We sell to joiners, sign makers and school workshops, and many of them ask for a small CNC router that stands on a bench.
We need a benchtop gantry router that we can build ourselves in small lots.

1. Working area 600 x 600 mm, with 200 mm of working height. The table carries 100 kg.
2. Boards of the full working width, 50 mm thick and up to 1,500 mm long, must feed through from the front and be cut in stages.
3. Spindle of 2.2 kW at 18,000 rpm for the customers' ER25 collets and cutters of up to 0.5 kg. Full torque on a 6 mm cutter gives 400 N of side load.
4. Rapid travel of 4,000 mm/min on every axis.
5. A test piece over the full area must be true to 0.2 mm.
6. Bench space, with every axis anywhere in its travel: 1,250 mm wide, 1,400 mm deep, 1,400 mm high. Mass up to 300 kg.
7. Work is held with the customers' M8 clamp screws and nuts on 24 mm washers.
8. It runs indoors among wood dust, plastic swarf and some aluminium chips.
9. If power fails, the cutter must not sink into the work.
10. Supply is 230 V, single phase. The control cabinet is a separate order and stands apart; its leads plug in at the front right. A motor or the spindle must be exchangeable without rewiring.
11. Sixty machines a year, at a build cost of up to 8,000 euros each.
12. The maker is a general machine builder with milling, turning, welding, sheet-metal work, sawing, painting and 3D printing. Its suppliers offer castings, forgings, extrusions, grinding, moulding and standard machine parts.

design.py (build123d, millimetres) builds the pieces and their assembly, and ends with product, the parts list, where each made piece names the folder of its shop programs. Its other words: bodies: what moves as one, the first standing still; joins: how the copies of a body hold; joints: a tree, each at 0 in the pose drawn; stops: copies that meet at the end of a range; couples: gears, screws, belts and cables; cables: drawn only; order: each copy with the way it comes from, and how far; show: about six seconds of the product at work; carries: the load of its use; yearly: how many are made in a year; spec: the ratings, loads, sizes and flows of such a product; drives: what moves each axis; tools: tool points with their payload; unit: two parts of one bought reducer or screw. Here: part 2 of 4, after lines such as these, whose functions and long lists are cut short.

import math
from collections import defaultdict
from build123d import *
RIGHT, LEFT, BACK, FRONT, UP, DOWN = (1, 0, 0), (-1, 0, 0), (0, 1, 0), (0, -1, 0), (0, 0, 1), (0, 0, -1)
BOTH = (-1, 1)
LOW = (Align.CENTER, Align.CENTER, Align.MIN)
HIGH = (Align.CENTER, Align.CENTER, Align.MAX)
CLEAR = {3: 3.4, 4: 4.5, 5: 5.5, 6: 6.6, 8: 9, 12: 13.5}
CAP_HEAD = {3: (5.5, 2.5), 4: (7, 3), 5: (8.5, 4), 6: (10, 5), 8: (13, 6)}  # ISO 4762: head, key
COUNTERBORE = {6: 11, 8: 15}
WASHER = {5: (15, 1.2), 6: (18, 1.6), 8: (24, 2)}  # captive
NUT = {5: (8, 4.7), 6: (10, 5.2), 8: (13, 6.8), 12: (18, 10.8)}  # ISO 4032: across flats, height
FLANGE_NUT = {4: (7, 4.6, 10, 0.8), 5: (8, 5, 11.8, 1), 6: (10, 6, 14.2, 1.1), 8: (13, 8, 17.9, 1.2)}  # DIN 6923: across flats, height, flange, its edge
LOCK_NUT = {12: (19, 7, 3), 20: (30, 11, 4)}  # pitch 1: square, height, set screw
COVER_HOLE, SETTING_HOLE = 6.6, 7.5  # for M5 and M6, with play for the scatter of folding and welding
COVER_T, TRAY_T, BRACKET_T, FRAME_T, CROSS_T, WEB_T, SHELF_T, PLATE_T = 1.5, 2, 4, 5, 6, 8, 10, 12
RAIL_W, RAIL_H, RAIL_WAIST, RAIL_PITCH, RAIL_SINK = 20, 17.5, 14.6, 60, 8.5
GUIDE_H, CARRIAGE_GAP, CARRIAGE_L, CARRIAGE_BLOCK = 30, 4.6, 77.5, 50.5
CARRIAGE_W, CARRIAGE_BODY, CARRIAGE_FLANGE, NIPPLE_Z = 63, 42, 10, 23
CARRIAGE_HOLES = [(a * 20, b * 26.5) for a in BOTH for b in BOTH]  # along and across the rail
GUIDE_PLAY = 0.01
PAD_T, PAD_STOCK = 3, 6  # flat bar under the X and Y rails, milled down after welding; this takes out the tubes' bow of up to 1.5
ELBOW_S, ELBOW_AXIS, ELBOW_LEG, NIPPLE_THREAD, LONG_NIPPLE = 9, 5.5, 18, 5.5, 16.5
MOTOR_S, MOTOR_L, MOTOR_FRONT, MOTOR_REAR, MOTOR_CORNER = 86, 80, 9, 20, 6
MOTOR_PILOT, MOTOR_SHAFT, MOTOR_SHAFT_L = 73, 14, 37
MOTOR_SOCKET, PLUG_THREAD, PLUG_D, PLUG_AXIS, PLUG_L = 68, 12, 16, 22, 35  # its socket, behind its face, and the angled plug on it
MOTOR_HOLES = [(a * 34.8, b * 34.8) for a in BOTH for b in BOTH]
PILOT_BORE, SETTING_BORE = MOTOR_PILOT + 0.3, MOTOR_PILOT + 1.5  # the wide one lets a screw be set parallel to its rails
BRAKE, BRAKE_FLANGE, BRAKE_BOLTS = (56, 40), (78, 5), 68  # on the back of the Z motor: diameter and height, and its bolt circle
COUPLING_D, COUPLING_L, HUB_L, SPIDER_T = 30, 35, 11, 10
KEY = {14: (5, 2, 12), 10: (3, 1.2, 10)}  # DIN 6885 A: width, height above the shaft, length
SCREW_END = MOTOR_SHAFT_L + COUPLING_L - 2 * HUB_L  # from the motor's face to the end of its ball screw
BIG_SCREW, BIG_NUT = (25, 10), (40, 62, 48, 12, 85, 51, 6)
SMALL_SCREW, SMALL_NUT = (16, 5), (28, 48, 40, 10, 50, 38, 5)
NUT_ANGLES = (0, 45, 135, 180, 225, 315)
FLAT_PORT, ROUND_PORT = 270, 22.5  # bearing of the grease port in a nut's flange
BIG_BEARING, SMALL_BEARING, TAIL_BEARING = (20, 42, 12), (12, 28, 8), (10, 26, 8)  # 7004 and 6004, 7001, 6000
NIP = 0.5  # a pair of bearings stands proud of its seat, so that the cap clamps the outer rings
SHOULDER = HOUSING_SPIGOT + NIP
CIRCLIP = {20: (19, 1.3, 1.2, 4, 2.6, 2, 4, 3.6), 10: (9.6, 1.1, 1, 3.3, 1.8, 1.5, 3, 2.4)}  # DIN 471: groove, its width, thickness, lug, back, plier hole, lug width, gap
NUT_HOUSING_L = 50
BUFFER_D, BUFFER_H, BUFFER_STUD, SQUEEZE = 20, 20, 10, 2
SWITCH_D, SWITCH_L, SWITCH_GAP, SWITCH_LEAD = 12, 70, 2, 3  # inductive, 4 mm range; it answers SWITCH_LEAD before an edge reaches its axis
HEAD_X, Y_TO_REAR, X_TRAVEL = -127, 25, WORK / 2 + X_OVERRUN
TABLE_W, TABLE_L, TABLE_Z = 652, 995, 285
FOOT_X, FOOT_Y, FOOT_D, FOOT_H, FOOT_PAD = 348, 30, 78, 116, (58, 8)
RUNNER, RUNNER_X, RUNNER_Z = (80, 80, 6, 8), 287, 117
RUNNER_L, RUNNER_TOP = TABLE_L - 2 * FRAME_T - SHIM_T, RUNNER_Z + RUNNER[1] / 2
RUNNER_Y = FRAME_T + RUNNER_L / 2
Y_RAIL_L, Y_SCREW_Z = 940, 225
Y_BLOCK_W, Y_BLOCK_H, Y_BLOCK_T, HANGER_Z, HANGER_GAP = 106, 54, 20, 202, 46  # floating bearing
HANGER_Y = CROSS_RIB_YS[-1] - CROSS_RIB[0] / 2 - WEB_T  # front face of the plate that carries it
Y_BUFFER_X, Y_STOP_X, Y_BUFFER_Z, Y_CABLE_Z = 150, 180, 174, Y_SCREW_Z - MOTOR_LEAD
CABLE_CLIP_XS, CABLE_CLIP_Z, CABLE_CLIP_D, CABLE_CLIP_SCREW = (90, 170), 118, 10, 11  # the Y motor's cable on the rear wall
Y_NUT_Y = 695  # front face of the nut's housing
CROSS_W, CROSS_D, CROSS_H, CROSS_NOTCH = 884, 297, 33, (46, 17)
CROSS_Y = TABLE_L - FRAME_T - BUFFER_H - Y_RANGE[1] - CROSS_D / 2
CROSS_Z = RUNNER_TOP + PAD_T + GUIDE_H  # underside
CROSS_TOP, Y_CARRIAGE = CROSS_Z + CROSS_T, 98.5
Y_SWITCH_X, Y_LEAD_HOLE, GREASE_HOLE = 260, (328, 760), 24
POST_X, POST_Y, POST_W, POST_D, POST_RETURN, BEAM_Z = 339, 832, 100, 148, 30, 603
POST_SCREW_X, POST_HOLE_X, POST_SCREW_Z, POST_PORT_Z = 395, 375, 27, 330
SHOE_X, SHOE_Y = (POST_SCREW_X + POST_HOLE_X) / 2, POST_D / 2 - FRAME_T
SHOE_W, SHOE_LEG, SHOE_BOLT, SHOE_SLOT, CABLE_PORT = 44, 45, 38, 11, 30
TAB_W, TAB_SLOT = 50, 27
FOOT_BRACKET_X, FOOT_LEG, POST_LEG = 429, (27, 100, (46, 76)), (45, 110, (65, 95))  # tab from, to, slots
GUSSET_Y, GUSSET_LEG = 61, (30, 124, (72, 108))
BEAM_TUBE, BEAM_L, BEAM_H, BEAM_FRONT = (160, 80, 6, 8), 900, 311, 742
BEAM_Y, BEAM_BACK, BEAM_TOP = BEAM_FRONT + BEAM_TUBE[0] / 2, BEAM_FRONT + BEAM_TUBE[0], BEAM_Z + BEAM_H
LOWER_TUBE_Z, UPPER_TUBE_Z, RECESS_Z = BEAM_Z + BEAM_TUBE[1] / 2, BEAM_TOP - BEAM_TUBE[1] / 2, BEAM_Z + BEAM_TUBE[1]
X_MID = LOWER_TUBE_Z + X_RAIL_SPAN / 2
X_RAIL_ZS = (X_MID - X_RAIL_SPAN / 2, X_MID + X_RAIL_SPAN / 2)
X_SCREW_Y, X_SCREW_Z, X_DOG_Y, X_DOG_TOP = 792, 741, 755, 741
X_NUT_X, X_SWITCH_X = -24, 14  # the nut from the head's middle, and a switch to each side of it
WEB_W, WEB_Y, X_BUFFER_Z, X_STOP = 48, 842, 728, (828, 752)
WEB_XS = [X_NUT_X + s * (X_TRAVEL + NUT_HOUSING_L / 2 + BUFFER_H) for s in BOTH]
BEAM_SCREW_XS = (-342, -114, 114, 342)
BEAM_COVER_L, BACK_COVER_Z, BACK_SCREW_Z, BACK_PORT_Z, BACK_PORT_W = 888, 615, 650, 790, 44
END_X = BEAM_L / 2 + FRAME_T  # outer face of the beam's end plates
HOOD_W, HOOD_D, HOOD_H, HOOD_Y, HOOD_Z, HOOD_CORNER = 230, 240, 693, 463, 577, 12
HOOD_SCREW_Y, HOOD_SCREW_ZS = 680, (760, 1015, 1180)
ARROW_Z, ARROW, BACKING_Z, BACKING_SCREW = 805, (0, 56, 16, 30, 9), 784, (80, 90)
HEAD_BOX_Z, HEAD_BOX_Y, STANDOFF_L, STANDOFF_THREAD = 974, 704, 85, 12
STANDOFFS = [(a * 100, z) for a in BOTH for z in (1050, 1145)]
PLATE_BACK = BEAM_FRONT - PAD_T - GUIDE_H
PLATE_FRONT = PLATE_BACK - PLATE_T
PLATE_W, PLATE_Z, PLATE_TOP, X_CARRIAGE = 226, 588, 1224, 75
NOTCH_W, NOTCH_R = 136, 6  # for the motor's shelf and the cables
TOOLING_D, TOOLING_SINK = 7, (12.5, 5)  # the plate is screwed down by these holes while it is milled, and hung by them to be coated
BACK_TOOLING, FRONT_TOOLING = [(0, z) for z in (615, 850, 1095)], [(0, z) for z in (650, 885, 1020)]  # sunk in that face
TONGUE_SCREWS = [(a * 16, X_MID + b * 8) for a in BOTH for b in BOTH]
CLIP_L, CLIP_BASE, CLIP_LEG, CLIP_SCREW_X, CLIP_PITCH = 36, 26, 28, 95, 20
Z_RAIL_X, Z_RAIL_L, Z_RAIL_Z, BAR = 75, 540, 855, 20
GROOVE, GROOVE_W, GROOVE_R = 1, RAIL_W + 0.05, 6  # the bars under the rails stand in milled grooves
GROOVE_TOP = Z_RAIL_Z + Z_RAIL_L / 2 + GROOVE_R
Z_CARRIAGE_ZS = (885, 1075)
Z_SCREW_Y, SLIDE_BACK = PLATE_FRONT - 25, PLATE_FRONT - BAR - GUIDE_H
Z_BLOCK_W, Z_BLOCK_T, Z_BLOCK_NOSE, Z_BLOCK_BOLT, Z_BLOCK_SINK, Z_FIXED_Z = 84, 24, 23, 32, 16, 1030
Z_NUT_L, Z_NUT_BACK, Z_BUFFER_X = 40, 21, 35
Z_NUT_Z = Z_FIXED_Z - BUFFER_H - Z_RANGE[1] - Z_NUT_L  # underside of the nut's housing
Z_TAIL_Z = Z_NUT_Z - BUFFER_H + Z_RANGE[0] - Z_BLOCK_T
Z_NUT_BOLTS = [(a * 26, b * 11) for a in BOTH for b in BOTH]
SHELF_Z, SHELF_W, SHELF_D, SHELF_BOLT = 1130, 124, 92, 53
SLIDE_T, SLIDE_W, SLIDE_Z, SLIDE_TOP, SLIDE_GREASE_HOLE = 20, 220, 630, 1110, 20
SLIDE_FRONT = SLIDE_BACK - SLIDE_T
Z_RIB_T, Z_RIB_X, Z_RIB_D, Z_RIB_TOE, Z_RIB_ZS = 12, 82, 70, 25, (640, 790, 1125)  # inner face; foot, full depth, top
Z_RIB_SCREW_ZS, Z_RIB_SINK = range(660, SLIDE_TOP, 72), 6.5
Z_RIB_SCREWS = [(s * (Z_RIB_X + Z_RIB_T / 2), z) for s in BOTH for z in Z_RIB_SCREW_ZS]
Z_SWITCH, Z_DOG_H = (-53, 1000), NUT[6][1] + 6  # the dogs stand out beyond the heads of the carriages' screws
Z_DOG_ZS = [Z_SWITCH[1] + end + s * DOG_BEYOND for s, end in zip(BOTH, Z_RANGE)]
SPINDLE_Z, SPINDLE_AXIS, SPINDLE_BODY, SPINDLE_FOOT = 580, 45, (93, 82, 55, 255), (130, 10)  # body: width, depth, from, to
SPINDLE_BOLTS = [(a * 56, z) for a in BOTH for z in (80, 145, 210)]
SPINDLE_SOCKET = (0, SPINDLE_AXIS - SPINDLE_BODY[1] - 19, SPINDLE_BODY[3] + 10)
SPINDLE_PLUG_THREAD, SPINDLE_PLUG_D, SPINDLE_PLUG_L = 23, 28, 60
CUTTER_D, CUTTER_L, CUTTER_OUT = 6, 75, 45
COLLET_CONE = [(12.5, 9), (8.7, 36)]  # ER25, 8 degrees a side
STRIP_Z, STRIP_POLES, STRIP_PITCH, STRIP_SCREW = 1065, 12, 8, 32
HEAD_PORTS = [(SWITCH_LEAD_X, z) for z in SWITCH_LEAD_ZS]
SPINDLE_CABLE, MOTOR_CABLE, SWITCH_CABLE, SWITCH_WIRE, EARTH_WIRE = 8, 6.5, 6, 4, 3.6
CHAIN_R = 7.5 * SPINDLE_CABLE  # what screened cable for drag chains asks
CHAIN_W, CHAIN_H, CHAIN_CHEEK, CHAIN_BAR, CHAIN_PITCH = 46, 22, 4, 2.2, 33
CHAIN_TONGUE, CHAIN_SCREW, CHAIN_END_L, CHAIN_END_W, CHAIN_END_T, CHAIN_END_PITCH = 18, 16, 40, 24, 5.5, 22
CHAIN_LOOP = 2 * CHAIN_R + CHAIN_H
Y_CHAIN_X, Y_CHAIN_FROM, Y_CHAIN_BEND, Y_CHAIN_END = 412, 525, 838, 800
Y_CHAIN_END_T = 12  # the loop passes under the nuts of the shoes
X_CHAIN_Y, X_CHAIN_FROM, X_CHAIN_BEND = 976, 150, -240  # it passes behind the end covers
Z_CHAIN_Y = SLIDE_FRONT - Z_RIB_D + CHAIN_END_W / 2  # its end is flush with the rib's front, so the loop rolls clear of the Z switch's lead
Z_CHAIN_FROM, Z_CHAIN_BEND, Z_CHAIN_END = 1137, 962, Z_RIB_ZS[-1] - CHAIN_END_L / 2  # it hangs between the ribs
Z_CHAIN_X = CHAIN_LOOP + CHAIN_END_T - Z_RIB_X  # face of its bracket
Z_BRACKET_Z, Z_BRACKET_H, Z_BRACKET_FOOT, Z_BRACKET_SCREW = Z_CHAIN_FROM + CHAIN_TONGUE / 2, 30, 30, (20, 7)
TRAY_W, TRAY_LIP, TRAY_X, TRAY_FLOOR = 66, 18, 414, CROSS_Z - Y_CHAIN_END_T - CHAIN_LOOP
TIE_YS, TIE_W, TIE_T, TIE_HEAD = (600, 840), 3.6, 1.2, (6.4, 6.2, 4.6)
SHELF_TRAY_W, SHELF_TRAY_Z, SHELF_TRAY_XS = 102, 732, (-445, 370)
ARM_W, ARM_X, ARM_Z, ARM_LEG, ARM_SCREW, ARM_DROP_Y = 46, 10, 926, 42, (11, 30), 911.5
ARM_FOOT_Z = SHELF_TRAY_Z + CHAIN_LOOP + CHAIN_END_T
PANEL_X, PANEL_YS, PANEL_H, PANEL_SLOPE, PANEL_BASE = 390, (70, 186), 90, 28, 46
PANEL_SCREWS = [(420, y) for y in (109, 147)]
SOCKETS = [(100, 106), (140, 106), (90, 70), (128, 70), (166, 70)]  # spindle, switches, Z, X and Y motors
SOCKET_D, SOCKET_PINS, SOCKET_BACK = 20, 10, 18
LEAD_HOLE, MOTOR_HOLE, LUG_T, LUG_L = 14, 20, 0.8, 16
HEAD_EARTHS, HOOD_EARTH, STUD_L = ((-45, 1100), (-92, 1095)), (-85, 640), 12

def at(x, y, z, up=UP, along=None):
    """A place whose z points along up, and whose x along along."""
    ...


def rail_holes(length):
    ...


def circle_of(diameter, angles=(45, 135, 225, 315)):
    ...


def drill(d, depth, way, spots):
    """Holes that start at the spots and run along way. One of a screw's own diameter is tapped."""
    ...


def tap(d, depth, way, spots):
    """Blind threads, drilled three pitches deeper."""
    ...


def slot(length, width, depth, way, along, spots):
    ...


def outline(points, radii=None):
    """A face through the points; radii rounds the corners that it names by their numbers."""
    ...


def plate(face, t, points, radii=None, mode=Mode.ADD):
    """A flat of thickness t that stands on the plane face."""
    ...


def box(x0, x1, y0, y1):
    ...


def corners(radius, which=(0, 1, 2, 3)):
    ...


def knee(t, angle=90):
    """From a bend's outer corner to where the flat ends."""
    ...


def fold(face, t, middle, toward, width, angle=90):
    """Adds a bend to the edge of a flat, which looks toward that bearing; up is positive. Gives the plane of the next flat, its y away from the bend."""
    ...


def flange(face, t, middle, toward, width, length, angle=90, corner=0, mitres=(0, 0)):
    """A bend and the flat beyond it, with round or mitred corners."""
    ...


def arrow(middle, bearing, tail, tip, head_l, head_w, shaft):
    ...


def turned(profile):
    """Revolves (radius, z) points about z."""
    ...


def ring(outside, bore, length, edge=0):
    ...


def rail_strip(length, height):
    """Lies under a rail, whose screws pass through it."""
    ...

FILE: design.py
def make_x_chain_tray():
    t, k, (x0, x1) = TRAY_T, knee(TRAY_T), SHELF_TRAY_XS
    back, floor = BEAM_BACK + COVER_T, SHELF_TRAY_Z - t
    with BuildPart() as tray:
        plate(Plane.XY, t, box(x0, x1, k, SHELF_TRAY_W - k))
        flange(Plane.XY, t, ((x0 + x1) / 2, k), 270, x1 - x0, SHELF_TRAY_Z - k - BACK_SCREW_Z + 15, -90, corner=6)
        flange(Plane.XY, t, ((x0 + x1) / 2, SHELF_TRAY_W - k), 90, x1 - x0, TRAY_LIP - k, corner=5)
        drill(COVER_HOLE, t, BACK, [(x, 0, BACK_SCREW_Z - floor) for x in BEAM_SCREW_XS])
        drill(CLEAR[4], t, UP, [(X_CHAIN_FROM + CHAIN_TONGUE / 2, X_CHAIN_Y - back + s * CHAIN_SCREW, 0) for s in BOTH])
    return tray.part


# Head

def head_plate_shape(t, floor=SHELF_Z):
    half, notch, low, top = PLATE_W / 2, NOTCH_W / 2, PLATE_Z - X_MID, PLATE_TOP - X_MID
    points = [(-half, low), (half, low), (half, top), (notch, top), (notch, floor - X_MID), (-notch, floor - X_MID), (-notch, top), (-half, top)]
    plate(Plane.XY, t, points, corners(NOTCH_R, range(8)))
    drill(TOOLING_D, t, UP, [(x, z - X_MID, 0) for x, z in BACK_TOOLING + FRONT_TOOLING])


def make_head_plate():
    """x across, y up from the middle of the X rails, z from its back to its front. Both faces, the grooves and the floor of the notch are milled."""
    t = PLATE_T
    front = lambda spots: [(x, z - X_MID, t) for x, z in spots]
    tongue = [(X_NUT_X + x, z) for x, z in TONGUE_SCREWS]
    with BuildPart() as head:
        head_plate_shape(t)
        for x in (-Z_RAIL_X, Z_RAIL_X):
            plate(Plane.XY.offset(t - GROOVE), GROOVE, box(x - GROOVE_W / 2, x + GROOVE_W / 2, PLATE_Z - X_MID, GROOVE_TOP - X_MID), corners(GROOVE_R, (2, 3)), Mode.SUBTRACT)
        drill(CLEAR[6], t, DOWN, front([(s * X_CARRIAGE + u, z + v) for s in BOTH for z in X_RAIL_ZS for u, v in CARRIAGE_HOLES] + tongue))
        drill(COUNTERBORE[6], 6, DOWN, front(tongue))
        drill(5, t, DOWN, front([(s * Z_RAIL_X, Z_RAIL_Z + z) for s in BOTH for z in rail_holes(Z_RAIL_L)]))
        drill(5, t, DOWN, front([(s * CLIP_SCREW_X, z + e * CLIP_PITCH / 2) for s in BOTH for e in BOTH for z in HOOD_SCREW_ZS]))
        drill(8, t, DOWN, front([(s * Z_BLOCK_BOLT, z + Z_BLOCK_T / 2) for s in BOTH for z in (Z_FIXED_Z, Z_TAIL_Z)]))
        drill(6, t, DOWN, front(STANDOFFS + [(ARM_X + s * ARM_SCREW[0], ARM_Z + ARM_SCREW[1]) for s in BOTH] + [(Z_SWITCH[0], z) for z in Z_DOG_ZS]))
        drill(5, t, DOWN, front([*HEAD_EARTHS, *[(Z_CHAIN_X + Z_BRACKET_SCREW[0], Z_BRACKET_Z + s * Z_BRACKET_SCREW[1]) for s in BOTH]]))
        drill(3, t, DOWN, front([(s * STRIP_SCREW, STRIP_Z) for s in BOTH]))
        drill(LEAD_HOLE, t, DOWN, front(HEAD_PORTS))
        drill(*TOOLING_SINK, UP, [(x, z - X_MID, 0) for x, z in BACK_TOOLING])
        drill(*TOOLING_SINK, DOWN, front(FRONT_TOOLING))
        tap(6, 12, FRONT, [(s * SHELF_BOLT, SHELF_Z - X_MID, t / 2) for s in BOTH])
    return head.part


def make_rail_bar():
    """Milled on both faces. Its rail is clamped flush with its side while it is screwed down."""
    return rail_strip(Z_RAIL_L, BAR + GROOVE)


def make_motor_shelf():
    with BuildPart() as shelf:
        plate(Plane.XY, SHELF_T, box(-SHELF_W / 2, SHELF_W / 2, -SHELF_D / 2, SHELF_D / 2), {0: 18, 1: 18, 2: 5, 3: 5})
        drill(PILOT_BORE, SHELF_T, UP, [(0, 0, 0)])
        drill(6, SHELF_T, UP, [(x, y, 0) for x, y in MOTOR_HOLES])
        drill(CLEAR[6], SHELF_T, UP, [(s * SHELF_BOLT, PLATE_FRONT + PLATE_T / 2 - Z_SCREW_Y, 0) for s in BOTH])
    return shelf.part


def make_z_slide():
    """Milled on both faces."""
    back = lambda spots: [(x, z - SLIDE_Z, 0) for x, z in spots]
    with BuildPart() as slide:
        plate(Plane.XY, SLIDE_T, box(-SLIDE_W / 2, SLIDE_W / 2, 0, SLIDE_TOP - SLIDE_Z), corners(10))
        drill(CLEAR[6], SLIDE_T, UP, back([(s * Z_RAIL_X + v, z + u) for s in BOTH for z in Z_CARRIAGE_ZS for u, v in CARRIAGE_HOLES]))
        drill(CLEAR[6], SLIDE_T, UP, back([(x, Z_NUT_Z + Z_NUT_L / 2 + z) for x, z in Z_NUT_BOLTS] + Z_RIB_SCREWS))
        drill(COUNTERBORE[6], Z_RIB_SINK, UP, back(Z_RIB_SCREWS))
        drill(8, SLIDE_T, UP, back([(x, SPINDLE_Z + z) for x, z in SPINDLE_BOLTS]))
        drill(SWITCH_D, SLIDE_T, UP, back([Z_SWITCH]))
        drill(SLIDE_GREASE_HOLE, SLIDE_T, UP, back([(0, Z_NUT_Z - SMALL_NUT[3] / 2)]))
    return slide.part


def make_z_rib():
    """x away from the slide, y up from the slide's foot. The left one carries the moving end of the chain."""
    foot, full, top = [z - SLIDE_Z for z in Z_RIB_ZS]
    with BuildPart() as rib:
        plate(Plane.XY, Z_RIB_T, [(0, foot), (Z_RIB_TOE, foot), (Z_RIB_D, full), (Z_RIB_D, top), (0, top)], corners(6, (1, 2, 3)))
        tap(6, 14, RIGHT, [(0, z - SLIDE_Z, Z_RIB_T / 2) for z in Z_RIB_SCREW_ZS])
        drill(CLEAR[4], Z_RIB_T, UP, [(SLIDE_FRONT - Z_CHAIN_Y, Z_CHAIN_END - SLIDE_Z + s * CHAIN_END_PITCH / 2, 0) for s in BOTH])
    return rib.part


def make_z_chain_bracket():
    """Reaches from the head plate over the slide, to the fixed end of the chain."""
    t, k, reach = BRACKET_T, knee(BRACKET_T), PLATE_FRONT - Z_CHAIN_Y
    with BuildPart() as bracket:
        plate(Plane.XY, t, box(-Z_BRACKET_H / 2, Z_BRACKET_H / 2, k, reach + CHAIN_W / 2 + 2), corners(5, (2, 3)))
        flange(Plane.XY, t, (0, k), 270, Z_BRACKET_H, Z_BRACKET_FOOT - k, corner=4)
        drill(CLEAR[4], t, UP, [(0, reach + s * CHAIN_SCREW, 0) for s in BOTH])
        drill(CLEAR[5], t, BACK, [(s * Z_BRACKET_SCREW[1], 0, Z_BRACKET_SCREW[0]) for s in BOTH])
    return bracket.part


def make_hood_clip():
    t, k = FRAME_T, knee(FRAME_T)
    with BuildPart() as clip:
        plate(Plane.XY, t, box(-CLIP_L / 2, CLIP_L / 2, k, CLIP_BASE), corners(4, (2, 3)))
        flange(Plane.XY, t, (0, k), 270, CLIP_L, CLIP_LEG - k, corner=8)
        drill(CLEAR[5], t, UP, [(s * CLIP_PITCH / 2, HOOD_W / 2 - COVER_T - CLIP_SCREW_X, 0) for s in BOTH])
        drill(5, t, BACK, [(0, 0, PLATE_FRONT - HOOD_SCREW_Y)])
    return clip.part


def hood_wall(start):
    """A side of the hood, from start behind the front face: x rearward, y up."""
    return [(start, 0), (HOOD_D - HOOD_CORNER, 0), (HOOD_D, HOOD_CORNER), (HOOD_D, HOOD_H), (start, HOOD_H)]


def make_hood():
    """Front, left side and top; x runs to the left, y up, z rearward."""
    t, k = COVER_T, knee(COVER_T)
    half, high = HOOD_W / 2 - k, HOOD_H - k
    with BuildPart() as hood:
        plate(Plane.XY, t, box(-HOOD_W / 2, half, 0, high))
        left = fold(Plane.XY, t, (half, high / 2), 0, high)
        plate(left, t, [(high / 2 - y, x - k) for x, y in hood_wall(k)])
        top = fold(Plane.XY, t, (0, high), 90, 2 * half)
        plate(top, t, box(t + 0.2 - HOOD_W / 2, HOOD_W / 2 - t - 0.2, 0, HOOD_D - k))
        slot(120, 6, t, FRONT, RIGHT, [(0, HOOD_H, z) for z in range(120, 211, 18)])  # air for the motors
        drill(5, t, FRONT, [(-HOOD_EARTH[0], HOOD_H, HOOD_EARTH[1] - HOOD_Y)])  # for the earth stud
        for bearing in (0, 90, 180, 270):
            arrow((0, ARROW_Z - HOOD_Z), bearing, *ARROW)
        drill(CLEAR[5], t, UP, [(a * BACKING_SCREW[0], BACKING_Z - HOOD_Z + b * BACKING_SCREW[1], 0) for a in BOTH for b in BOTH])
        drill(COVER_HOLE, t, LEFT, [(HOOD_W / 2, z - HOOD_Z, HOOD_SCREW_Y - HOOD_Y) for z in HOOD_SCREW_ZS])
    return hood.part


def make_hood_side():  # the brake can't close so deep a channel, so this side is welded on at the corner
    with BuildPart() as side:
        plate(Plane.XY, COVER_T, hood_wall(COVER_T))
        drill(COVER_HOLE, COVER_T, UP, [(HOOD_SCREW_Y - HOOD_Y, z - HOOD_Z, 0) for z in HOOD_SCREW_ZS])
    return side.part


def make_hood_backing():
    x, y = BACKING_SCREW
    with BuildPart() as backing:
        plate(Plane.XY, COVER_T, box(-x - 10, x + 10, -y - 10, y + 10), corners(6))
        drill(CLEAR[5], COVER_T, UP, [(a * x, b * y, 0) for a in BOTH for b in BOTH])
    return backing.part


def make_head_box():
    """x across, y up from its middle, z from its back toward the head plate."""
    t, k, height = COVER_T, knee(COVER_T), HOOD_Z + HOOD_H - HEAD_BOX_Z
    half_w, half_h, shallow = HOOD_W / 2 - k, height / 2 - k, STANDOFF_L + t - 0.5
    deep = PLATE_BACK + STANDOFF_L + t - HEAD_BOX_Y
    with BuildPart() as case:
        plate(Plane.XY, t, box(-half_w, half_w, -half_h, half_h))
        for s in BOTH:
            side = fold(Plane.XY, t, (s * half_w, 0), 90 - 90 * s, 2 * half_h)
            plate(side, t, box(-height / 2, height / 2, 0, deep - k))
            end = fold(Plane.XY, t, (0, s * half_h), 90 * s, 2 * half_w)
            plate(end, t, box(t + 0.2 - HOOD_W / 2, HOOD_W / 2 - t - 0.2, 0, (deep if s > 0 else shallow) - k))
        slot(144, 36, t, BACK, UP, [(ARM_X, -height / 2, shallow)])  # the cables from the chain arm pass clear of its edge
        drill(CLEAR[6], t, UP, [(x, z - HEAD_BOX_Z - height / 2, 0) for x, z in STANDOFFS])
    return case.part


def make_chain_arm():
    """Reaches from the head plate over the beam, and down to the moving end of the X chain."""
    t, k, half = FRAME_T, knee(FRAME_T), ARM_W / 2
    run, drop = ARM_DROP_Y - PLATE_BACK - k, ARM_Z + t - ARM_FOOT_Z - 2 * k
    with BuildPart() as arm:
        plate(Plane.XY, t, box(-half, half, k, run))
        flange(Plane.XY, t, (0, k), 270, ARM_W, ARM_LEG - k, corner=5)
        wall = flange(Plane.XY, t, (0, run), 90, ARM_W, drop, -90)
        flange(wall, t, (0, drop), 90, ARM_W, X_CHAIN_Y + CHAIN_W / 2 - ARM_DROP_Y, corner=5)
        drill(CLEAR[6], t, BACK, [(s * ARM_SCREW[0], 0, ARM_SCREW[1]) for s in BOTH])
        drill(CLEAR[4], t, UP, [(s * CHAIN_END_PITCH / 2, X_CHAIN_Y - PLATE_BACK, ARM_FOOT_Z - ARM_Z) for s in BOTH])
    return arm.part


# Bought pieces

def make_screw(d, length, washer=False):
    """ISO 4762, or the same with a captive large washer; the origin is on the face that bears on the work."""
    (head, key), (rim, base) = CAP_HEAD[d], WASHER[d] if washer else (0, 0)
    collar = [(rim / 2, 0), (rim / 2, base)] if washer else []
    with BuildPart() as screw:
        turned([(0, base - length), (0.4 * d, base - length), (d / 2, base - length + 0.1 * d), (d / 2, 0), *collar,
                (head / 2, base), (head / 2, base + 0.9 * d), (0.45 * head, base + d), (0, base + d)])
        with BuildSketch(Plane.XY.offset(base + d)):
            RegularPolygon(key / 2, 6, major_radius=False)
        extrude(amount=-0.55 * d, mode=Mode.SUBTRACT)
    return screw.part


def hexagon(flats, height, z=0):
    """A hexagon with its corners turned off."""
    with BuildPart(mode=Mode.PRIVATE) as bar:
        with BuildSketch(Plane.XY.offset(z)):
            RegularPolygon(flats / 2, 6, major_radius=False)
        extrude(amount=height)
        edge = 0.06 * flats
        profile = [(0, z), (0.49 * flats, z), (0.6 * flats, z + edge), (0.6 * flats, z + height - edge), (0.49 * flats, z + height), (0, z + height)]
        revolve(Plane.XZ * outline(profile), Axis.Z, mode=Mode.INTERSECT)
    add(bar.part)


def make_nut(d, sizes=NUT, washer=False):
    with BuildPart() as nut:
        if washer:
            Cylinder(WASHER[d][0] / 2, WASHER[d][1], align=LOW)
        hexagon(*sizes[d], z=WASHER[d][1] if washer else 0)
        Hole(d / 2)
    return nut.part


def make_flange_nut(d):
    """The teeth under the flange are left smooth"""
    flats, height, rim, edge = FLANGE_NUT[d]
    with BuildPart() as nut:
        turned([(0, 0), (rim / 2, 0), (rim / 2, edge), (0.45 * flats, edge + 0.25 * (rim - flats)), (0, edge + 0.25 * (rim - flats))])
        hexagon(flats, height)
        Hole(d / 2)
    return nut.part


def make_lock_nut(d):
    """Its set screw presses a brass pad on the thread."""
    square, height, screw = LOCK_NUT[d]
    with BuildPart() as nut:
        Box(square, square, height, align=LOW)
        Cylinder(0.62 * square, height, align=LOW, mode=Mode.INTERSECT)
        Hole(d / 2)
        with BuildSketch(Plane(at(*circle_of(1.24 * square)[0], height / 2, (1, 1, 0), UP))):
            RegularPolygon(screw / 4, 6, major_radius=False)
        extrude(amount=-screw / 2, mode=Mode.SUBTRACT)
    return nut.part


def make_standoff(length):
    with BuildPart() as standoff:
        hexagon(10, length)
        Cylinder(3, 8, align=HIGH)
        drill(6, STANDOFF_THREAD, DOWN, [(0, 0, length)])
    return standoff.part


def make_foot():
    r = FOOT_D / 2
    with BuildPart() as foot:
        turned([(0, FOOT_PAD[1]), (r, FOOT_PAD[1]), (r, 20), (15, 23), (10, 31), (6, 31), (6, FOOT_H - 1), (5, FOOT_H), (0, FOOT_H)])
        fillet(foot.edges().filter_by(GeomType.CIRCLE).filter_by(lambda e: e.radius > r - 1).sort_by(Axis.Z)[-1], 5)
        hexagon(17, 8, z=31)
    return foot.part


def make_foot_pad():
    with BuildPart() as pad:
        Cylinder(FOOT_PAD[0] / 2, FOOT_PAD[1], align=LOW)
    return pad.part


def make_buffer():
    with BuildPart() as buffer:
        turned([(0, -BUFFER_STUD), (3, -BUFFER_STUD), (3, 0), (BUFFER_D / 2, 0), (0.42 * BUFFER_D, BUFFER_H), (0, BUFFER_H)])
    return buffer.part


def rail_section(length, play=0, mode=Mode.ADD):
    w, n, h = RAIL_W / 2 + play, RAIL_WAIST / 2 + play, RAIL_H
    side = [(w, -play), (w, 0.45 * h), (n, 0.58 * h), (n, 0.68 * h), (w, 0.8 * h), (w, 0.95 * h + play), (w - 0.05 * h, h + play)]
    plate(Plane.YZ.offset(-length / 2), length, side + [(-y, z) for y, z in side[::-1]], mode=mode)


def make_rail(length):
    with BuildPart() as rail:
        rail_section(length)
        with Locations(*[(x, 0, RAIL_H) for x in rail_holes(length)]):
            CounterBoreHole(3, 4.75, RAIL_SINK)
    return rail.part

def make_carriage():
    with BuildPart() as carriage:
        with Locations((0, 0, GUIDE_H)):
            Box(CARRIAGE_BLOCK, CARRIAGE_BODY, GUIDE_H - CARRIAGE_GAP, align=HIGH)
            Box(CARRIAGE_BLOCK, CARRIAGE_W, CARRIAGE_FLANGE, align=HIGH)
        chamfer(carriage.edges().filter_by(Axis.X).group_by(Axis.Z)[-1], 0.6)
        rail_section(CARRIAGE_L, GUIDE_PLAY, Mode.SUBTRACT)
        drill(6, CARRIAGE_FLANGE, DOWN, [(x, y, GUIDE_H) for x, y in CARRIAGE_HOLES])
    return carriage.part


def make_carriage_seals():
    """Both end caps with their wipers."""
    with BuildPart() as seals:
        plate(Plane.YZ.offset(-CARRIAGE_L / 2), CARRIAGE_L, box(-20.5, 20.5, CARRIAGE_GAP, GUIDE_H - 1.5), corners(2, (2, 3)))
        Box(CARRIAGE_BLOCK, CARRIAGE_W, GUIDE_H, align=LOW, mode=Mode.SUBTRACT)
        rail_section(CARRIAGE_L, GUIDE_PLAY, Mode.SUBTRACT)
        drill(6, 8, LEFT, [(CARRIAGE_L / 2, 0, NIPPLE_Z)])
    return seals.part


def make_grease_nipple(lean=45, body=8, root=4.5, neck=5):
    """DIN 71412, M6: the head leans toward x, and its axis leaves the thread's at the height root."""
    head = [(3, 0), (2.45, 1.4), (2.45, 2.8), (3.25, 3.8), (3.25, 4.9), (1.6, 7.5), (0, 7.5)]
    frame = Pos(Z=root) * Rot(Y=lean)
    with BuildPart() as nipple:
        turned([(0, -NIPPLE_THREAD), (2.4, -NIPPLE_THREAD), (3, 0.6 - NIPPLE_THREAD), (3, 0), (0, 0)])
        with BuildSketch():
            RegularPolygon(4.5, 6, major_radius=False, rotation=30)
        extrude(amount=body)
        revolve(frame * (Plane.XZ * outline([(0, 0), (3, 0), *[(r, neck + z) for r, z in head]])), Axis.Z.located(frame))
        drill(2.5, NIPPLE_THREAD + root, UP, [(0, 0, -NIPPLE_THREAD)])
    return nipple.part


def make_grease_elbow():
    """Its hollow screw goes down into a carriage's end; its leg lies along x."""
    half = ELBOW_S / 2
    with BuildPart() as elbow:
        plate(Plane.XY, 2 * ELBOW_AXIS, box(-half, ELBOW_LEG, -half, half), corners(2, (0, 3)))
        hexagon(8, 3, z=2 * ELBOW_AXIS)
        Cylinder(3, NIPPLE_THREAD, align=HIGH)
        drill(3, NIPPLE_THREAD + ELBOW_AXIS + 2, UP, [(0, 0, -NIPPLE_THREAD)])
        drill(2.5, ELBOW_LEG, LEFT, [(ELBOW_LEG, 0, ELBOW_AXIS)])
        drill(6, 8, LEFT, [(ELBOW_LEG, 0, ELBOW_AXIS)])
    return elbow.part


def make_key(d, edge=0.2):
    width, _, length = KEY[d]
    with BuildPart(mode=Mode.PRIVATE) as key:
        with BuildSketch():
            SlotOverall(length, width)
        extrude(amount=width)
        if edge:
            chamfer(key.edges().filter_by(Plane.XY), edge)
    return key.part


def key_place(d, end, below=False):
    """Where the key lies in a shaft along z, which ends so far above the origin, or below it."""
    width, proud, length = KEY[d]
    return at(0, d / 2 + proud - width, (end - length / 2 - 0.8) * (-1 if below else 1), BACK, UP)


def make_ball_screw(size, thread, fixed, spacer, drive, floating=None, driven_at_fixed_end=False):
    """From the shoulder of the fixed end along z. The ball track is drawn as rings a lead apart"""
    (d, lead), r = size, size[0] / 2
    journal = 2 * fixed[2] + spacer[2] + LOCK_NUT[fixed[0]][1] + 3
    track = [(r - drop * lead, z + f * lead) for z in range(lead, int(thread) - lead, lead) for drop, f in ((0, 0), (0.2, 0.2), (0.2, 0.4), (0, 0.6))]
    near, far = [(fixed[0] / 2, -journal), (fixed[0] / 2, 0)], []
    if floating:
        j, z = floating[0] / 2, thread + floating[2]
        groove, width = CIRCLIP[floating[0]][:2]
        far = [(j, thread), (j, z), (groove / 2, z), (groove / 2, z + width), (j, z + width), (j, z + 3)]
    if driven_at_fixed_end:
        near = [(drive[0] / 2, -drive[1]), (drive[0] / 2, -journal)] + near
    else:
        far += [(drive[0] / 2, far[-1][1] if far else thread), (drive[0] / 2, drive[1])]
    with BuildPart() as screw:
        turned([(0, near[0][1]), *near, (r, 0), *track, (r, thread), *far, (0, far[-1][1])])
        add(key_place(*drive, driven_at_fixed_end) * make_key(drive[0], 0), mode=Mode.SUBTRACT)
    return screw.part


def nut_port(nut, bearing):
    """The mouth of the grease port, on a flat of the flange or on a spot face in its round side."""
    radius = nut[2] / 2 if bearing == FLAT_PORT else nut[1] / 2 - 0.5
    return Rot(Z=bearing) * at(radius, 0, -nut[3] / 2, RIGHT, DOWN)


def make_ball_nut(size, nut, port):
    body, rim, flats, t, length, bolt_circle, screw = nut
    with BuildPart() as piece:
        Cylinder(rim / 2, t, align=HIGH)
        Box(rim, flats, t, align=HIGH, mode=Mode.INTERSECT)
        Cylinder(body / 2 - 0.01, length - t, align=LOW)
        chamfer(piece.faces().sort_by(Axis.Z)[-1].edges(), 0.8)
        drill(size[0] + 0.2, length, UP, [(0, 0, -t)])
        drill(CLEAR[screw], t, DOWN, [(x, y, 0) for x, y in circle_of(bolt_circle, NUT_ANGLES)])
        with Locations(nut_port(nut, port)):
            Cylinder(5.5, 1, align=LOW, mode=Mode.SUBTRACT)
            Cylinder(3, 7.5, align=HIGH, mode=Mode.SUBTRACT)
            Cylinder(1.25, (rim - size[0]) / 2, align=HIGH, mode=Mode.SUBTRACT)
    return piece.part


def make_inner_ring(bore, outside, width):
    return ring(bore + 0.32 * (outside - bore), bore, width)


def make_outer_ring(bore, outside, width):
    return ring(outside, bore + 0.32 * (outside - bore) + 0.1, width, edge=0.3)


def make_circlip(d):
    groove, _, t, lug, back, hole, wide, gap = CIRCLIP[d]
    inner, across, hanging = groove / 2, (gap + wide) / 2, (Align.CENTER, Align.MAX)
    down = math.sqrt((inner + lug - hole) ** 2 - across ** 2)
    with BuildPart() as clip:
        with BuildSketch() as flat:
            with Locations((0, 0.2 * back)):
                Circle(inner + 0.8 * back)
            with Locations(*[(s * across, -0.6 * inner) for s in BOTH]):
                Rectangle(wide, inner + lug, align=hanging)
            Circle(inner + lug, mode=Mode.INTERSECT)
            Circle(inner, mode=Mode.SUBTRACT)
            Rectangle(gap, inner + 2 * lug, align=hanging, mode=Mode.SUBTRACT)
            fillet(flat.vertices(), 0.15 * back)
            with Locations(*[(s * across, -down) for s in BOTH]):
                Circle(hole / 2, mode=Mode.SUBTRACT)
        extrude(amount=t)
    return clip.part


def motor_body(top, length, scalloped=True):
    with BuildSketch(Plane.XY.offset(top)) as section:
        Rectangle(MOTOR_S, MOTOR_S)
        chamfer(section.vertices(), MOTOR_CORNER)
        with PolarLocations(math.hypot(*MOTOR_HOLES[0]) + 10 * scalloped, 4, 45):
            SlotCenterToCenter(20, 14, mode=Mode.SUBTRACT) if scalloped else Circle(3.25, mode=Mode.SUBTRACT)
    extrude(section.sketch, amount=-length)


def make_motor_caps():
    with BuildPart() as caps:
        motor_body(0, MOTOR_FRONT, scalloped=False)
        Cylinder(MOTOR_PILOT / 2, 2, align=LOW)
        motor_body(MOTOR_REAR - MOTOR_L, MOTOR_REAR)
        drill(MOTOR_SHAFT + 0.1, MOTOR_FRONT + 1, DOWN, [(0, 0, 2)])
        drill(4, 10, UP, [(x, y, -MOTOR_L) for x, y in circle_of(BRAKE_BOLTS)])  # for a brake
        with Locations(at(0, -MOTOR_S / 2, -MOTOR_SOCKET, FRONT)):
            Cylinder(PLUG_THREAD / 2, 10, align=LOW)  # the socket; its pins aren't drawn
    return caps.part


def make_motor_plug():
    """The origin is on the motor's side; the cable leaves along x."""
    r = PLUG_D / 2
    with BuildPart() as plug:
        turned([(PLUG_THREAD / 2, 2), (r - 0.5, 2), (r, 2.5), (r, 12), (r - 1, 13), (r - 1, PLUG_AXIS), (0, PLUG_AXIS), (0, 10), (PLUG_THREAD / 2, 10)])
        with Locations(at(1 - r, 0, PLUG_AXIS, RIGHT)):
            Cylinder(r - 0.5, PLUG_L + r - 9, align=LOW)
            Cylinder(r - 3, PLUG_L + r - 1, align=LOW)
    return plug.part


def make_z_brake():
    """Sits on the back of the Z motor. Its hub and the motor's rear shaft end are inside it, and aren't drawn."""
    with BuildPart() as brake:
        Cylinder(BRAKE_FLANGE[0] / 2, BRAKE_FLANGE[1], align=LOW)
        Cylinder(BRAKE[0] / 2, BRAKE[1], align=LOW)
        drill(CLEAR[4], BRAKE_FLANGE[1], UP, [(x, y, 0) for x, y in circle_of(BRAKE_BOLTS)])
    return brake.part


def make_motor_stator():
    with BuildPart() as stator:
        motor_body(-MOTOR_FRONT, MOTOR_L - MOTOR_FRONT - MOTOR_REAR)
    return stator.part


def make_motor_shaft():
    r = MOTOR_SHAFT / 2
    with BuildPart() as shaft:
        turned([(0, 1.2 - MOTOR_FRONT), (r, 1.2 - MOTOR_FRONT), (r, MOTOR_SHAFT_L - 0.8), (r - 0.8, MOTOR_SHAFT_L), (0, MOTOR_SHAFT_L)])
        add(key_place(MOTOR_SHAFT, MOTOR_SHAFT_L - 1) * make_key(MOTOR_SHAFT))
    return shaft.part


def jaws(z, length, count, span, start):
    with BuildSketch(Plane.XY.offset(z)) as sectors:
        with PolarLocations(0, count, start):
            Polygon((0, 0), *circle_of(2 * COUPLING_D, (-span / 2, span / 2)), align=None)
        Circle(COUPLING_D / 2, mode=Mode.INTERSECT)
        Circle(9.5, mode=Mode.SUBTRACT)
    extrude(sectors.sketch, amount=length)


def make_coupling_hub(bore):
    width, proud, _ = KEY[bore]
    with BuildPart() as hub:
        Cylinder(COUPLING_D / 2, HUB_L, align=LOW)
        jaws(HUB_L, COUPLING_L - 2 * HUB_L - 1, 2, 60, 0)
        drill(bore, HUB_L, UP, [(0, 0, 0)])
        plate(Plane.XY, HUB_L, box(-width / 2, width / 2, 0, bore / 2 + proud + 0.2), mode=Mode.SUBTRACT)
        plate(Plane.XY, HUB_L, box(-0.6, 0.6, -COUPLING_D / 2, 0), mode=Mode.SUBTRACT)  # the clamp's slit and its screw
        drill(6, 10, RIGHT, [(5, -10.5, HUB_L / 2)])
        with Locations(at(-5, -10.5, HUB_L / 2, RIGHT)):
            Cylinder(1.5, 10, align=LOW)
        with Locations(at(5, -10.5, HUB_L / 2, RIGHT)):
            Cylinder(2.6, 2, align=LOW)
    return hub.part


def make_coupling_spider():
    with BuildPart() as spider:
        jaws(-SPIDER_T / 2, SPIDER_T, 4, 30, 45)
        with BuildSketch():
            Circle(9.5)
            Circle(5, mode=Mode.SUBTRACT)
        extrude(amount=SPIDER_T / 2, both=True)
    return spider.part


def make_switch(length):
    """Its sensing face is at z = 0."""
    with BuildPart() as switch:
        turned([(0, 0), (SWITCH_D / 2, 0), (SWITCH_D / 2, length - 3), (3.5, length), (0, length)])
    return switch.part


def make_spindle_motor():
    width, depth, z0, z1 = SPINDLE_BODY
    with BuildPart() as motor:
        plate(Plane.XY.offset(z0), z1 - z0, box(-width / 2, width / 2, SPINDLE_AXIS - depth - 4, SPINDLE_AXIS), corners(12, (0, 1)))
        plate(Plane.XY.offset(z0), z1 - z0, box(-SPINDLE_FOOT[0] / 2, SPINDLE_FOOT[0] / 2, SPINDLE_AXIS - SPINDLE_FOOT[1], SPINDLE_AXIS))
        with Locations(*[(s * width / 2, y, z0) for s in BOTH for y in (-22, -11, 0, 11, 22)]):
            Box(6, 5, z1 - z0, align=LOW, mode=Mode.SUBTRACT)  # cooling grooves
        turned([(0, 40), (30, 40), (36, 46), (36, z0), (0, z0)])
        drill(35.1, 60, UP, [(0, 0, 40)])
        drill(CLEAR[8], SPINDLE_FOOT[1], FRONT, [(x, SPINDLE_AXIS, z) for x, z in SPINDLE_BOLTS])
    return motor.part


def make_spindle_cowl():
    """The fan's cowl and the terminal box, whose socket looks up."""
    top, front = SPINDLE_BODY[3], SPINDLE_AXIS - SPINDLE_BODY[1] - 4
    with BuildPart() as cowl:
        turned([(0, top), (40, top), (40, top + 38), (34, top + 45), (0, top + 45)])
        with Locations((0, 0, top + 45)), PolarLocations(22, 12):
            Box(18, 4, 6, mode=Mode.SUBTRACT)
        plate(Plane.XZ.offset(-front), 30, box(-30, 30, top - 55, top + 10), corners(6))
        plate(Plane.XY.offset(top), 10, box(-20, 20, front, -20))
        with Locations(SPINDLE_SOCKET):
            Cylinder(SPINDLE_PLUG_THREAD / 2, 14, align=LOW)  # its pins aren't drawn
    return cowl.part


def make_spindle_plug():
    r, bore, top = SPINDLE_PLUG_D / 2, SPINDLE_PLUG_THREAD / 2, SPINDLE_PLUG_L
    with BuildPart() as plug:
        turned([(bore, 3), (r - 0.5, 3), (r, 3.5), (r, 20), (r - 2, 22), (r - 2, top - 8), (r - 5, top), (0, top), (0, 14), (bore, 14)])
    return plug.part


def make_spindle_shaft():
    with BuildPart() as shaft:
        turned([*COLLET_CONE, (8.7, 38), (0, 38), (0, 99.8), (17.5, 99.8), (17.5, 28), (16, 28), (16, 9)])
        for s in BOTH:
            plate(Plane.XY.offset(29), 9, box(-12, 12, s * 15, s * 20), mode=Mode.SUBTRACT)  # spanner flats
    return shaft.part


def make_collet():
    with BuildPart() as collet:
        turned([(CUTTER_D / 2, 1), (9, 1), (12.5, 6), *COLLET_CONE, (CUTTER_D / 2, 36)])
        with Locations((0, 0, 1)), PolarLocations(8, 6):
            Box(12, 0.5, 27, align=LOW, mode=Mode.SUBTRACT)
    return collet.part


def make_collet_nut():
    with BuildPart() as nut:
        turned([(9, 0), (18, 0), (21, 3), (21, 22), (16, 22), (16, 6), (12.5, 6), (9, 1)])
        with PolarLocations(21, 6):
            Box(5, 5, 14, align=LOW, mode=Mode.SUBTRACT)
    return nut.part


def make_cutter():
    fluted = 22
    with BuildPart() as cutter:
        with BuildSketch() as section:
            Circle(CUTTER_D / 2)
            with PolarLocations(0.47 * CUTTER_D, 2):
                Circle(0.3 * CUTTER_D, mode=Mode.SUBTRACT)
        with BuildPart(mode=Mode.PRIVATE) as shank:
            with Locations((0, 0, fluted)):
                Cylinder(CUTTER_D / 2 + 0.005, CUTTER_L - fluted, align=LOW)
        add(Solid.extrude_linear_with_rotation(section.face(), (0, 0, 0), (0, 0, fluted), 240))
        add(shank.part)
    return cutter.part


def make_cable_chain(lower, upper, end_t, moving):
    """Along x from the fixed end: the fixed run, or the loop that travels over it. The links of each are drawn as one, without dividers"""
    half, radius, bend = CHAIN_H / 2, CHAIN_R, math.pi * CHAIN_R

    def along(s):
        turn = min(max(s - lower, 0), bend) / radius
        x = min(s, lower) + radius * math.sin(turn) - max(s - lower - bend, 0)
        return Location((x, half + radius - radius * math.cos(turn)), math.degrees(turn))

    count = round((lower + bend + upper - CHAIN_H) / CHAIN_PITCH)
    step = (lower + bend + upper - CHAIN_H) / count
    pins, bars = [along(half + k * step) for k in range(count + 1)], [along(half + (k + 0.5) * step) for k in range(count)]
    with BuildPart() as chain:
        with BuildSketch(Plane.XZ) as cheek:
            with Locations((lower, half + radius)):
                Circle(radius + half)
                Circle(radius - half, mode=Mode.SUBTRACT)
                Rectangle(2 * radius, 4 * radius, align=(Align.MAX, Align.CENTER), mode=Mode.SUBTRACT)
            with Locations((lower / 2, half)):
                Rectangle(lower, CHAIN_H)
            with Locations((lower - upper / 2, half + 2 * radius)):
                Rectangle(upper, CHAIN_H)
        extrude(amount=CHAIN_W / 2, both=True)
        Box(4 * lower, CHAIN_W - 2 * CHAIN_CHEEK, 8 * radius, mode=Mode.SUBTRACT)
        with BuildSketch(*[Plane.XZ.offset(s * CHAIN_W / 2) for s in BOTH]):
            with Locations(*pins):
                Circle(half - 1.5)
                Circle(3, mode=Mode.SUBTRACT)
                with Locations((0, half - 1), (0, 1 - half)):
                    Rectangle(2.5, 5)
        extrude(amount=1.2, both=True, mode=Mode.SUBTRACT)
        with BuildSketch(Plane.XZ):
            with Locations(*bars), Locations((0, half - CHAIN_BAR / 2 - 0.4), (0, CHAIN_BAR / 2 + 0.4 - half)):
                Rectangle(13, CHAIN_BAR - 0.4)
        extrude(amount=CHAIN_W / 2 - 2, both=True)
        plate(Plane.XY, CHAIN_BAR, box(-CHAIN_TONGUE, half, -CHAIN_W / 2, CHAIN_W / 2))
        drill(CLEAR[4], CHAIN_BAR, UP, [(-CHAIN_TONGUE / 2, s * CHAIN_SCREW, 0) for s in BOTH])
        with Locations((lower - upper + CHAIN_END_L / 2, 0, CHAIN_LOOP)):
            Box(CHAIN_END_L, CHAIN_W, CHAIN_BAR, align=HIGH)
            Box(CHAIN_END_L, CHAIN_END_W, end_t, align=LOW)
            with GridLocations(CHAIN_END_PITCH, 1, 2, 1):
                Cylinder(2, end_t, align=LOW, mode=Mode.SUBTRACT)
        split(bisect_by=Plane.XY.offset(CHAIN_H + 0.3 * moving), keep=Keep.TOP if moving else Keep.BOTTOM)
    return chain.part


def make_socket(poles, earth=False):
    """The back of the panel lies on z = 0. The back shell covers the terminals and grips the cable; the earth pin is the first to meet."""
    with BuildPart() as socket:
        turned([(0, -SOCKET_BACK), (6.5, -SOCKET_BACK), (10, -12), (10, -2.5), (12, -2.5), (12, 0), (10, 0), (10, 12.6), (9.6, 13), (8.5, 13), (8.5, 1), (0, 1)])
        plate(Plane.XY.offset(1), 12, box(-1.1, 1.1, 7.9, 9.1), mode=Mode.SUBTRACT)  # the plug's key
        with Locations((0, 0, 1)):
            with PolarLocations(SOCKET_PINS / 2, poles):
                Cylinder(1, 9, align=LOW)
            if earth:
                Cylinder(1.25, 11, align=LOW)
    return socket.part


def make_socket_nut():
    with BuildPart() as nut:
        with BuildSketch():
            RegularPolygon(11.5, 6, major_radius=False)
            Circle(SOCKET_D / 2, mode=Mode.SUBTRACT)
        extrude(amount=2)
    return nut.part


def make_terminal_strip():
    poles = [(k - (STRIP_POLES - 1) / 2) * STRIP_PITCH for k in range(STRIP_POLES)]
    with BuildPart() as strip:
        Box(STRIP_POLES * STRIP_PITCH - 2, 16, 8, align=LOW)
        with Locations(*[(x, s * 4.5, 8) for x in poles for s in BOTH]):
            Cylinder(2.4, 5, align=LOW)
        drill(3, 4, DOWN, [(x, s * 4.5, 13) for x in poles for s in BOTH])
        drill(3, 16, BACK, [(x, -8, 4) for x in poles])
        drill(CLEAR[3], 8, UP, [(s * STRIP_SCREW, 0, 0) for s in BOTH])
    return strip.part


def make_grommet(hole, wall):
    r, rim, lip = hole / 2, 0.56 * hole, 1.5
    with BuildPart() as grommet:
        turned([(r - 2, -lip), (rim, -lip), (rim, 0), (r, 0), (r, wall), (rim, wall), (rim, wall + lip), (r - 2, wall + lip)])
    return grommet.part


def make_edge_trim(width, legs):
    """Lines a notch in a cover: round the origin, with its legs along x."""
    with BuildPart() as trim:
        for grow, lip, mode in ((7, 1.2, Mode.ADD), (-3, 1.2, Mode.SUBTRACT)):
            with BuildSketch(Plane.XY.offset(-lip)) as notch:
                with Locations((legs, 0)):
                    SlotCenterToCenter(2 * legs, width + grow)
            extrude(notch.sketch, amount=COVER_T + 2 * lip, mode=mode)
        with BuildSketch() as sheet:
            Rectangle(4 * legs, 2 * width)
            with Locations((legs, 0)):
                SlotCenterToCenter(2 * legs, width, mode=Mode.SUBTRACT)
        extrude(sheet.sketch, amount=COVER_T, mode=Mode.SUBTRACT)
        split(bisect_by=Plane.YZ.offset(legs), keep=Keep.BOTTOM)
    return trim.part


def make_cable_clip():
    """The origin is under its screw; the cable runs along y."""
    r, wall = CABLE_CLIP_D / 2, 1.5
    with BuildPart() as clip:
        with BuildSketch(Plane.XZ):
            with Locations((CABLE_CLIP_SCREW, r)):
                Circle(r)
            Polygon(*box(-r, CABLE_CLIP_SCREW, 0, 2 * wall), align=None)
            with Locations((CABLE_CLIP_SCREW, r)):
                Circle(r - wall, mode=Mode.SUBTRACT)
        extrude(amount=r, both=True)
        drill(CLEAR[5], 2 * wall, UP, [(0, 0, 0)])
    return clip.part


def make_cable_tie():
    """Round the cable, which runs along y through the origin, and round the top of the lip beside it."""
    r = MOTOR_CABLE / 2
    with BuildPart() as tie:
        for grow, mode in ((TIE_T, Mode.ADD), (0, Mode.SUBTRACT)):
            with BuildSketch(Plane.XZ) as loop:
                Circle(r + grow)
                Polygon(*box(0, r + TRAY_T + grow, -r - grow, r + grow), align=None)
            extrude(loop.sketch, amount=TIE_W / 2, both=True, mode=mode)
        with Locations((0, 0, r)):
            Box(*TIE_HEAD, align=LOW)
    return tie.part


def make_earth_stud():
    """Self-clinching; z = 0 is the outer face of the sheet."""
    with BuildPart() as stud:
        turned([(0, 0), (2.5, 0), (2.5, STUD_L - 0.6), (1.9, STUD_L), (0, STUD_L)])
    return stud.part


def make_toothed_washer():
    with BuildPart() as washer:
        add(ring(10, 5.3, LUG_T))
        with PolarLocations(5, 10):
            Box(3, 0.8, 2 * LUG_T, mode=Mode.SUBTRACT)
    return washer.part


def make_ring_terminal():
    with BuildPart() as lug:
        Cylinder(4.75, LUG_T, align=LOW)
        plate(Plane.XY, LUG_T, box(0, 10, -2, 2))
        with Locations(at(8, 0, 2.5, RIGHT)):
            Cylinder(2.4, LUG_L - 8, align=LOW)
        Hole(2.65)
    return lug.part


# Places that several pieces share

Y_RAILS = [at(s * RUNNER_X, RUNNER_Y, RUNNER_TOP + PAD_T, UP, BACK) for s in BOTH]
X_RAILS = [at(0, BEAM_FRONT - PAD_T, z, FRONT) for z in X_RAIL_ZS]
Z_RAILS = [at(HEAD_X + s * Z_RAIL_X, PLATE_FRONT - BAR, Z_RAIL_Z, FRONT, UP) for s in BOTH]
Y_CARRIAGES = [rail * Pos(CROSS_Y - RUNNER_Y + e * Y_CARRIAGE) * Rot(Z=90 + 90 * e) for rail in Y_RAILS for e in BOTH]
X_CARRIAGES = [rail * Pos(HEAD_X + e * X_CARRIAGE) * Rot(Z=90 - 90 * e) for rail in X_RAILS for e in BOTH]
Z_CARRIAGES = [rail * Pos(z - Z_RAIL_Z) * Rot(Z=turn) for rail in Z_RAILS for z, turn in zip(Z_CARRIAGE_ZS, (0, 180))]
CARRIAGES = Y_CARRIAGES + X_CARRIAGES + Z_CARRIAGES
# The ports of Y and Z lie under a plate; elbows lead them out to the side, where the nipples lean away from it
OUTWARD = [(c, (0, round(s * Plane(c).y_dir.X), 0)) for c, s in zip(Y_CARRIAGES + Z_CARRIAGES, (-1, -1, 1, 1) * 2)]
ELBOWS = [c * at(CARRIAGE_L / 2, 0, NIPPLE_Z, RIGHT, out) for c, out in OUTWARD]
SIDE_NIPPLES = [c * at(CARRIAGE_L / 2 + ELBOW_AXIS, out[1] * ELBOW_LEG, NIPPLE_Z, out, DOWN) for c, out in OUTWARD]
NIPPLES = SIDE_NIPPLES[:4] + [c * at(CARRIAGE_L / 2, 0, NIPPLE_Z, RIGHT, UP) for c in X_CARRIAGES] + SIDE_NIPPLES[4:]
Y_FIXED, X_FIXED = at(0, 0, Y_SCREW_Z, FRONT), at(-END_X, X_SCREW_Y, X_SCREW_Z, LEFT)
FIXED_ENDS, Z_FIXED = (Y_FIXED, X_FIXED), at(HEAD_X, Z_SCREW_Y, Z_FIXED_Z + Z_BLOCK_T + NIP)
Y_SHAFT, X_SHAFT = [end * Pos(Z=-SHOULDER) * Rot(X=180) * Rot(Z=turn) for end, turn in zip(FIXED_ENDS, (90, 0))]
Z_SHOULDER = Z_FIXED_Z + Z_BLOCK_T + NIP - 2 * SMALL_BEARING[2]
Z_SHAFT = at(HEAD_X, Z_SCREW_Y, Z_SHOULDER, DOWN, BACK)
Y_THREAD, Y_DRIVE = HANGER_Y - (Y_BLOCK_T + BIG_BEARING[2]) / 2 - SHOULDER, TABLE_L - SCREW_END - SHOULDER
X_DRIVE = 2 * END_X - SCREW_END - SHOULDER
X_THREAD = X_DRIVE - HUB_L - 3  # the coupling steadies its far end, with 10 N at most; even left free, it would whirl only at three times the rapid speed
Z_THREAD, Z_DRIVE = Z_SHOULDER - Z_TAIL_Z - (Z_BLOCK_T + TAIL_BEARING[2]) / 2, SHELF_Z + SHELF_T - SCREW_END - Z_SHOULDER
Y_MOTOR, X_MOTOR, Z_MOTOR = MOTORS = at(0, TABLE_L, Y_SCREW_Z, FRONT), at(END_X, X_SCREW_Y, X_SCREW_Z, LEFT, DOWN), at(HEAD_X, Z_SCREW_Y, SHELF_Z + SHELF_T, DOWN)
MOTOR_PLUGS = [motor * at(0, -MOTOR_S / 2, -MOTOR_SOCKET, FRONT, UP) for motor in MOTORS]
Z_BRAKE = at(HEAD_X, Z_SCREW_Y, SHELF_Z + SHELF_T + MOTOR_L)
Y_NUT, X_NUT, Z_NUT = at(0, Y_NUT_Y, Y_SCREW_Z, BACK, LEFT), at(HEAD_X + X_NUT_X - NUT_HOUSING_L / 2, X_SCREW_Y, X_SCREW_Z, RIGHT), at(HEAD_X, Z_SCREW_Y, Z_NUT_Z)
BIG_NUTS = (Y_NUT, X_NUT * Rot(Z=90))
X_NUT_NIPPLE = BIG_NUTS[1] * nut_port(BIG_NUT, ROUND_PORT) * Rot(Z=35)  # it looks out between the guards, past the hood's left side
HANGER = at(0, HANGER_Y, Y_SCREW_Z, BACK, LEFT)
WEBS = [at(x + (s - 1) * WEB_T / 2, WEB_Y, RECESS_Z, RIGHT) for s, x in zip(BOTH, WEB_XS)]
FRONT_STOPS, REAR_STOPS = [[at(s * Y_BUFFER_X, CROSS_Y + e * CROSS_D / 2, Y_BUFFER_Z, (0, e, 0)) for s in BOTH] for e in BOTH]
FRONT_HARD_STOPS, REAR_HARD_STOPS = [[at(s * Y_STOP_X, CROSS_Y + e * CROSS_D / 2, Y_BUFFER_Z, (0, e, 0)) for s in BOTH] for e in BOTH]
Y_SWITCH, X_SWITCH_XS = at(Y_SWITCH_X, CROSS_Y, RUNNER_TOP + 6 + SWITCH_GAP), [HEAD_X + X_NUT_X + s * X_SWITCH_X for s in BOTH]
SWITCHES = [*[at(x, X_DOG_Y, X_DOG_TOP + SWITCH_GAP) for x in X_SWITCH_XS], at(HEAD_X + Z_SWITCH[0], PLATE_FRONT - Z_DOG_H - SWITCH_GAP, Z_SWITCH[1], FRONT)]
Z_DOGS = [at(HEAD_X + Z_SWITCH[0], PLATE_FRONT, z, FRONT) for z in Z_DOG_ZS]
FEET = [(a * FOOT_X, TABLE_L / 2 + b * (TABLE_L / 2 - FOOT_Y), a, a * b) for b in BOTH for a in BOTH]
POSTS = [at(s * POST_X, POST_Y, CROSS_TOP, (s, 0, 0), (0, s, 0)) for s in BOTH]
SHOES = [at(s * SHOE_X, POST_Y + e * SHOE_Y, z, (0, 0, up), (-e * up, 0, 0)) for z, up in ((CROSS_TOP, 1), (BEAM_Z, -1)) for e in BOTH for s in BOTH]
POST_FRONT = POST_Y - POST_D / 2
GUSSETS = [at(s * POST_X, POST_Y + e * GUSSET_Y, BEAM_Z, (0, -e, 0), DOWN if s * e < 0 else (-s, 0, 0)) for s in BOTH for e in BOTH]
SHOE_SCREWS = [shoe * Pos(0, SHOE_Y - SHOE_BOLT, FRAME_T) for shoe in SHOES]
POST_SCREWS = [at(s * POST_SCREW_X, POST_Y + e * POST_D / 2, z, (0, e, 0)) for z in (CROSS_TOP + POST_SCREW_Z, BEAM_Z - POST_SCREW_Z) for e in BOTH for s in BOTH]
BRACKET_FOOT_SCREWS = [at(s * (FOOT_BRACKET_X - TAB_SLOT), POST_FRONT - FOOT_LEG[2][0], CROSS_TOP + BRACKET_T) for s in BOTH]
BRACKET_POST_SCREWS = [at(s * (FOOT_BRACKET_X - TAB_SLOT), POST_FRONT - BRACKET_T, CROSS_TOP + z, FRONT) for s in BOTH for z in POST_LEG[2]]
GUSSET_BEAM_SCREWS = [at(s * (POST_X - x), POST_Y + e * (GUSSET_Y - TAB_SLOT), BEAM_Z - BRACKET_T, DOWN) for s in BOTH for e in BOTH for x in GUSSET_LEG[2]]
GUSSET_POST_SCREWS = [at(s * (POST_X - BRACKET_T), POST_Y + e * (GUSSET_Y - TAB_SLOT), BEAM_Z - z, (-s, 0, 0)) for s in BOTH for e in BOTH for z in GUSSET_LEG[2]]
CLIPS = [at(HEAD_X + s * (HOOD_W / 2 - COVER_T), PLATE_FRONT, z, FRONT, (0, 0, s)) for s in BOTH for z in HOOD_SCREW_ZS]
Y_CHAIN, X_CHAIN, Z_CHAIN = CHAINS = at(Y_CHAIN_X, Y_CHAIN_FROM, TRAY_FLOOR, UP, BACK), at(X_CHAIN_FROM, X_CHAIN_Y, SHELF_TRAY_Z, UP, LEFT), at(HEAD_X + Z_CHAIN_X, Z_CHAIN_Y, Z_CHAIN_FROM, LEFT, DOWN)
CHAIN_ENDS = [at(Y_CHAIN_X, Y_CHAIN_END, CROSS_Z, UP, BACK), at(HEAD_X + ARM_X, X_CHAIN_Y, ARM_FOOT_Z)]
CHAIN_SCREWS = [chain * Pos(-CHAIN_TONGUE / 2, s * CHAIN_SCREW, CHAIN_BAR) for chain in CHAINS for s in BOTH]
CABLE_CLIPS = [at(x, TABLE_L - FRAME_T, CABLE_CLIP_Z, FRONT, DOWN) for x in CABLE_CLIP_XS]
Y_CHAIN_SIZE = (Y_CHAIN_BEND - Y_CHAIN_FROM, Y_CHAIN_BEND - Y_CHAIN_END + CHAIN_END_L / 2, Y_CHAIN_END_T)
X_CHAIN_SIZE = (X_CHAIN_FROM - X_CHAIN_BEND, HEAD_X + ARM_X - X_CHAIN_BEND + CHAIN_END_L / 2, CHAIN_END_T)
Z_CHAIN_SIZE = (Z_CHAIN_FROM - Z_CHAIN_BEND, Z_CHAIN_END - Z_CHAIN_BEND + CHAIN_END_L / 2, CHAIN_END_T)
SOCKET_PLACES, PANEL_FIXINGS = [at(PANEL_X, y, z, RIGHT) for y, z in SOCKETS], [at(x, y, TRAY_FLOOR + TRAY_T) for x, y in PANEL_SCREWS]
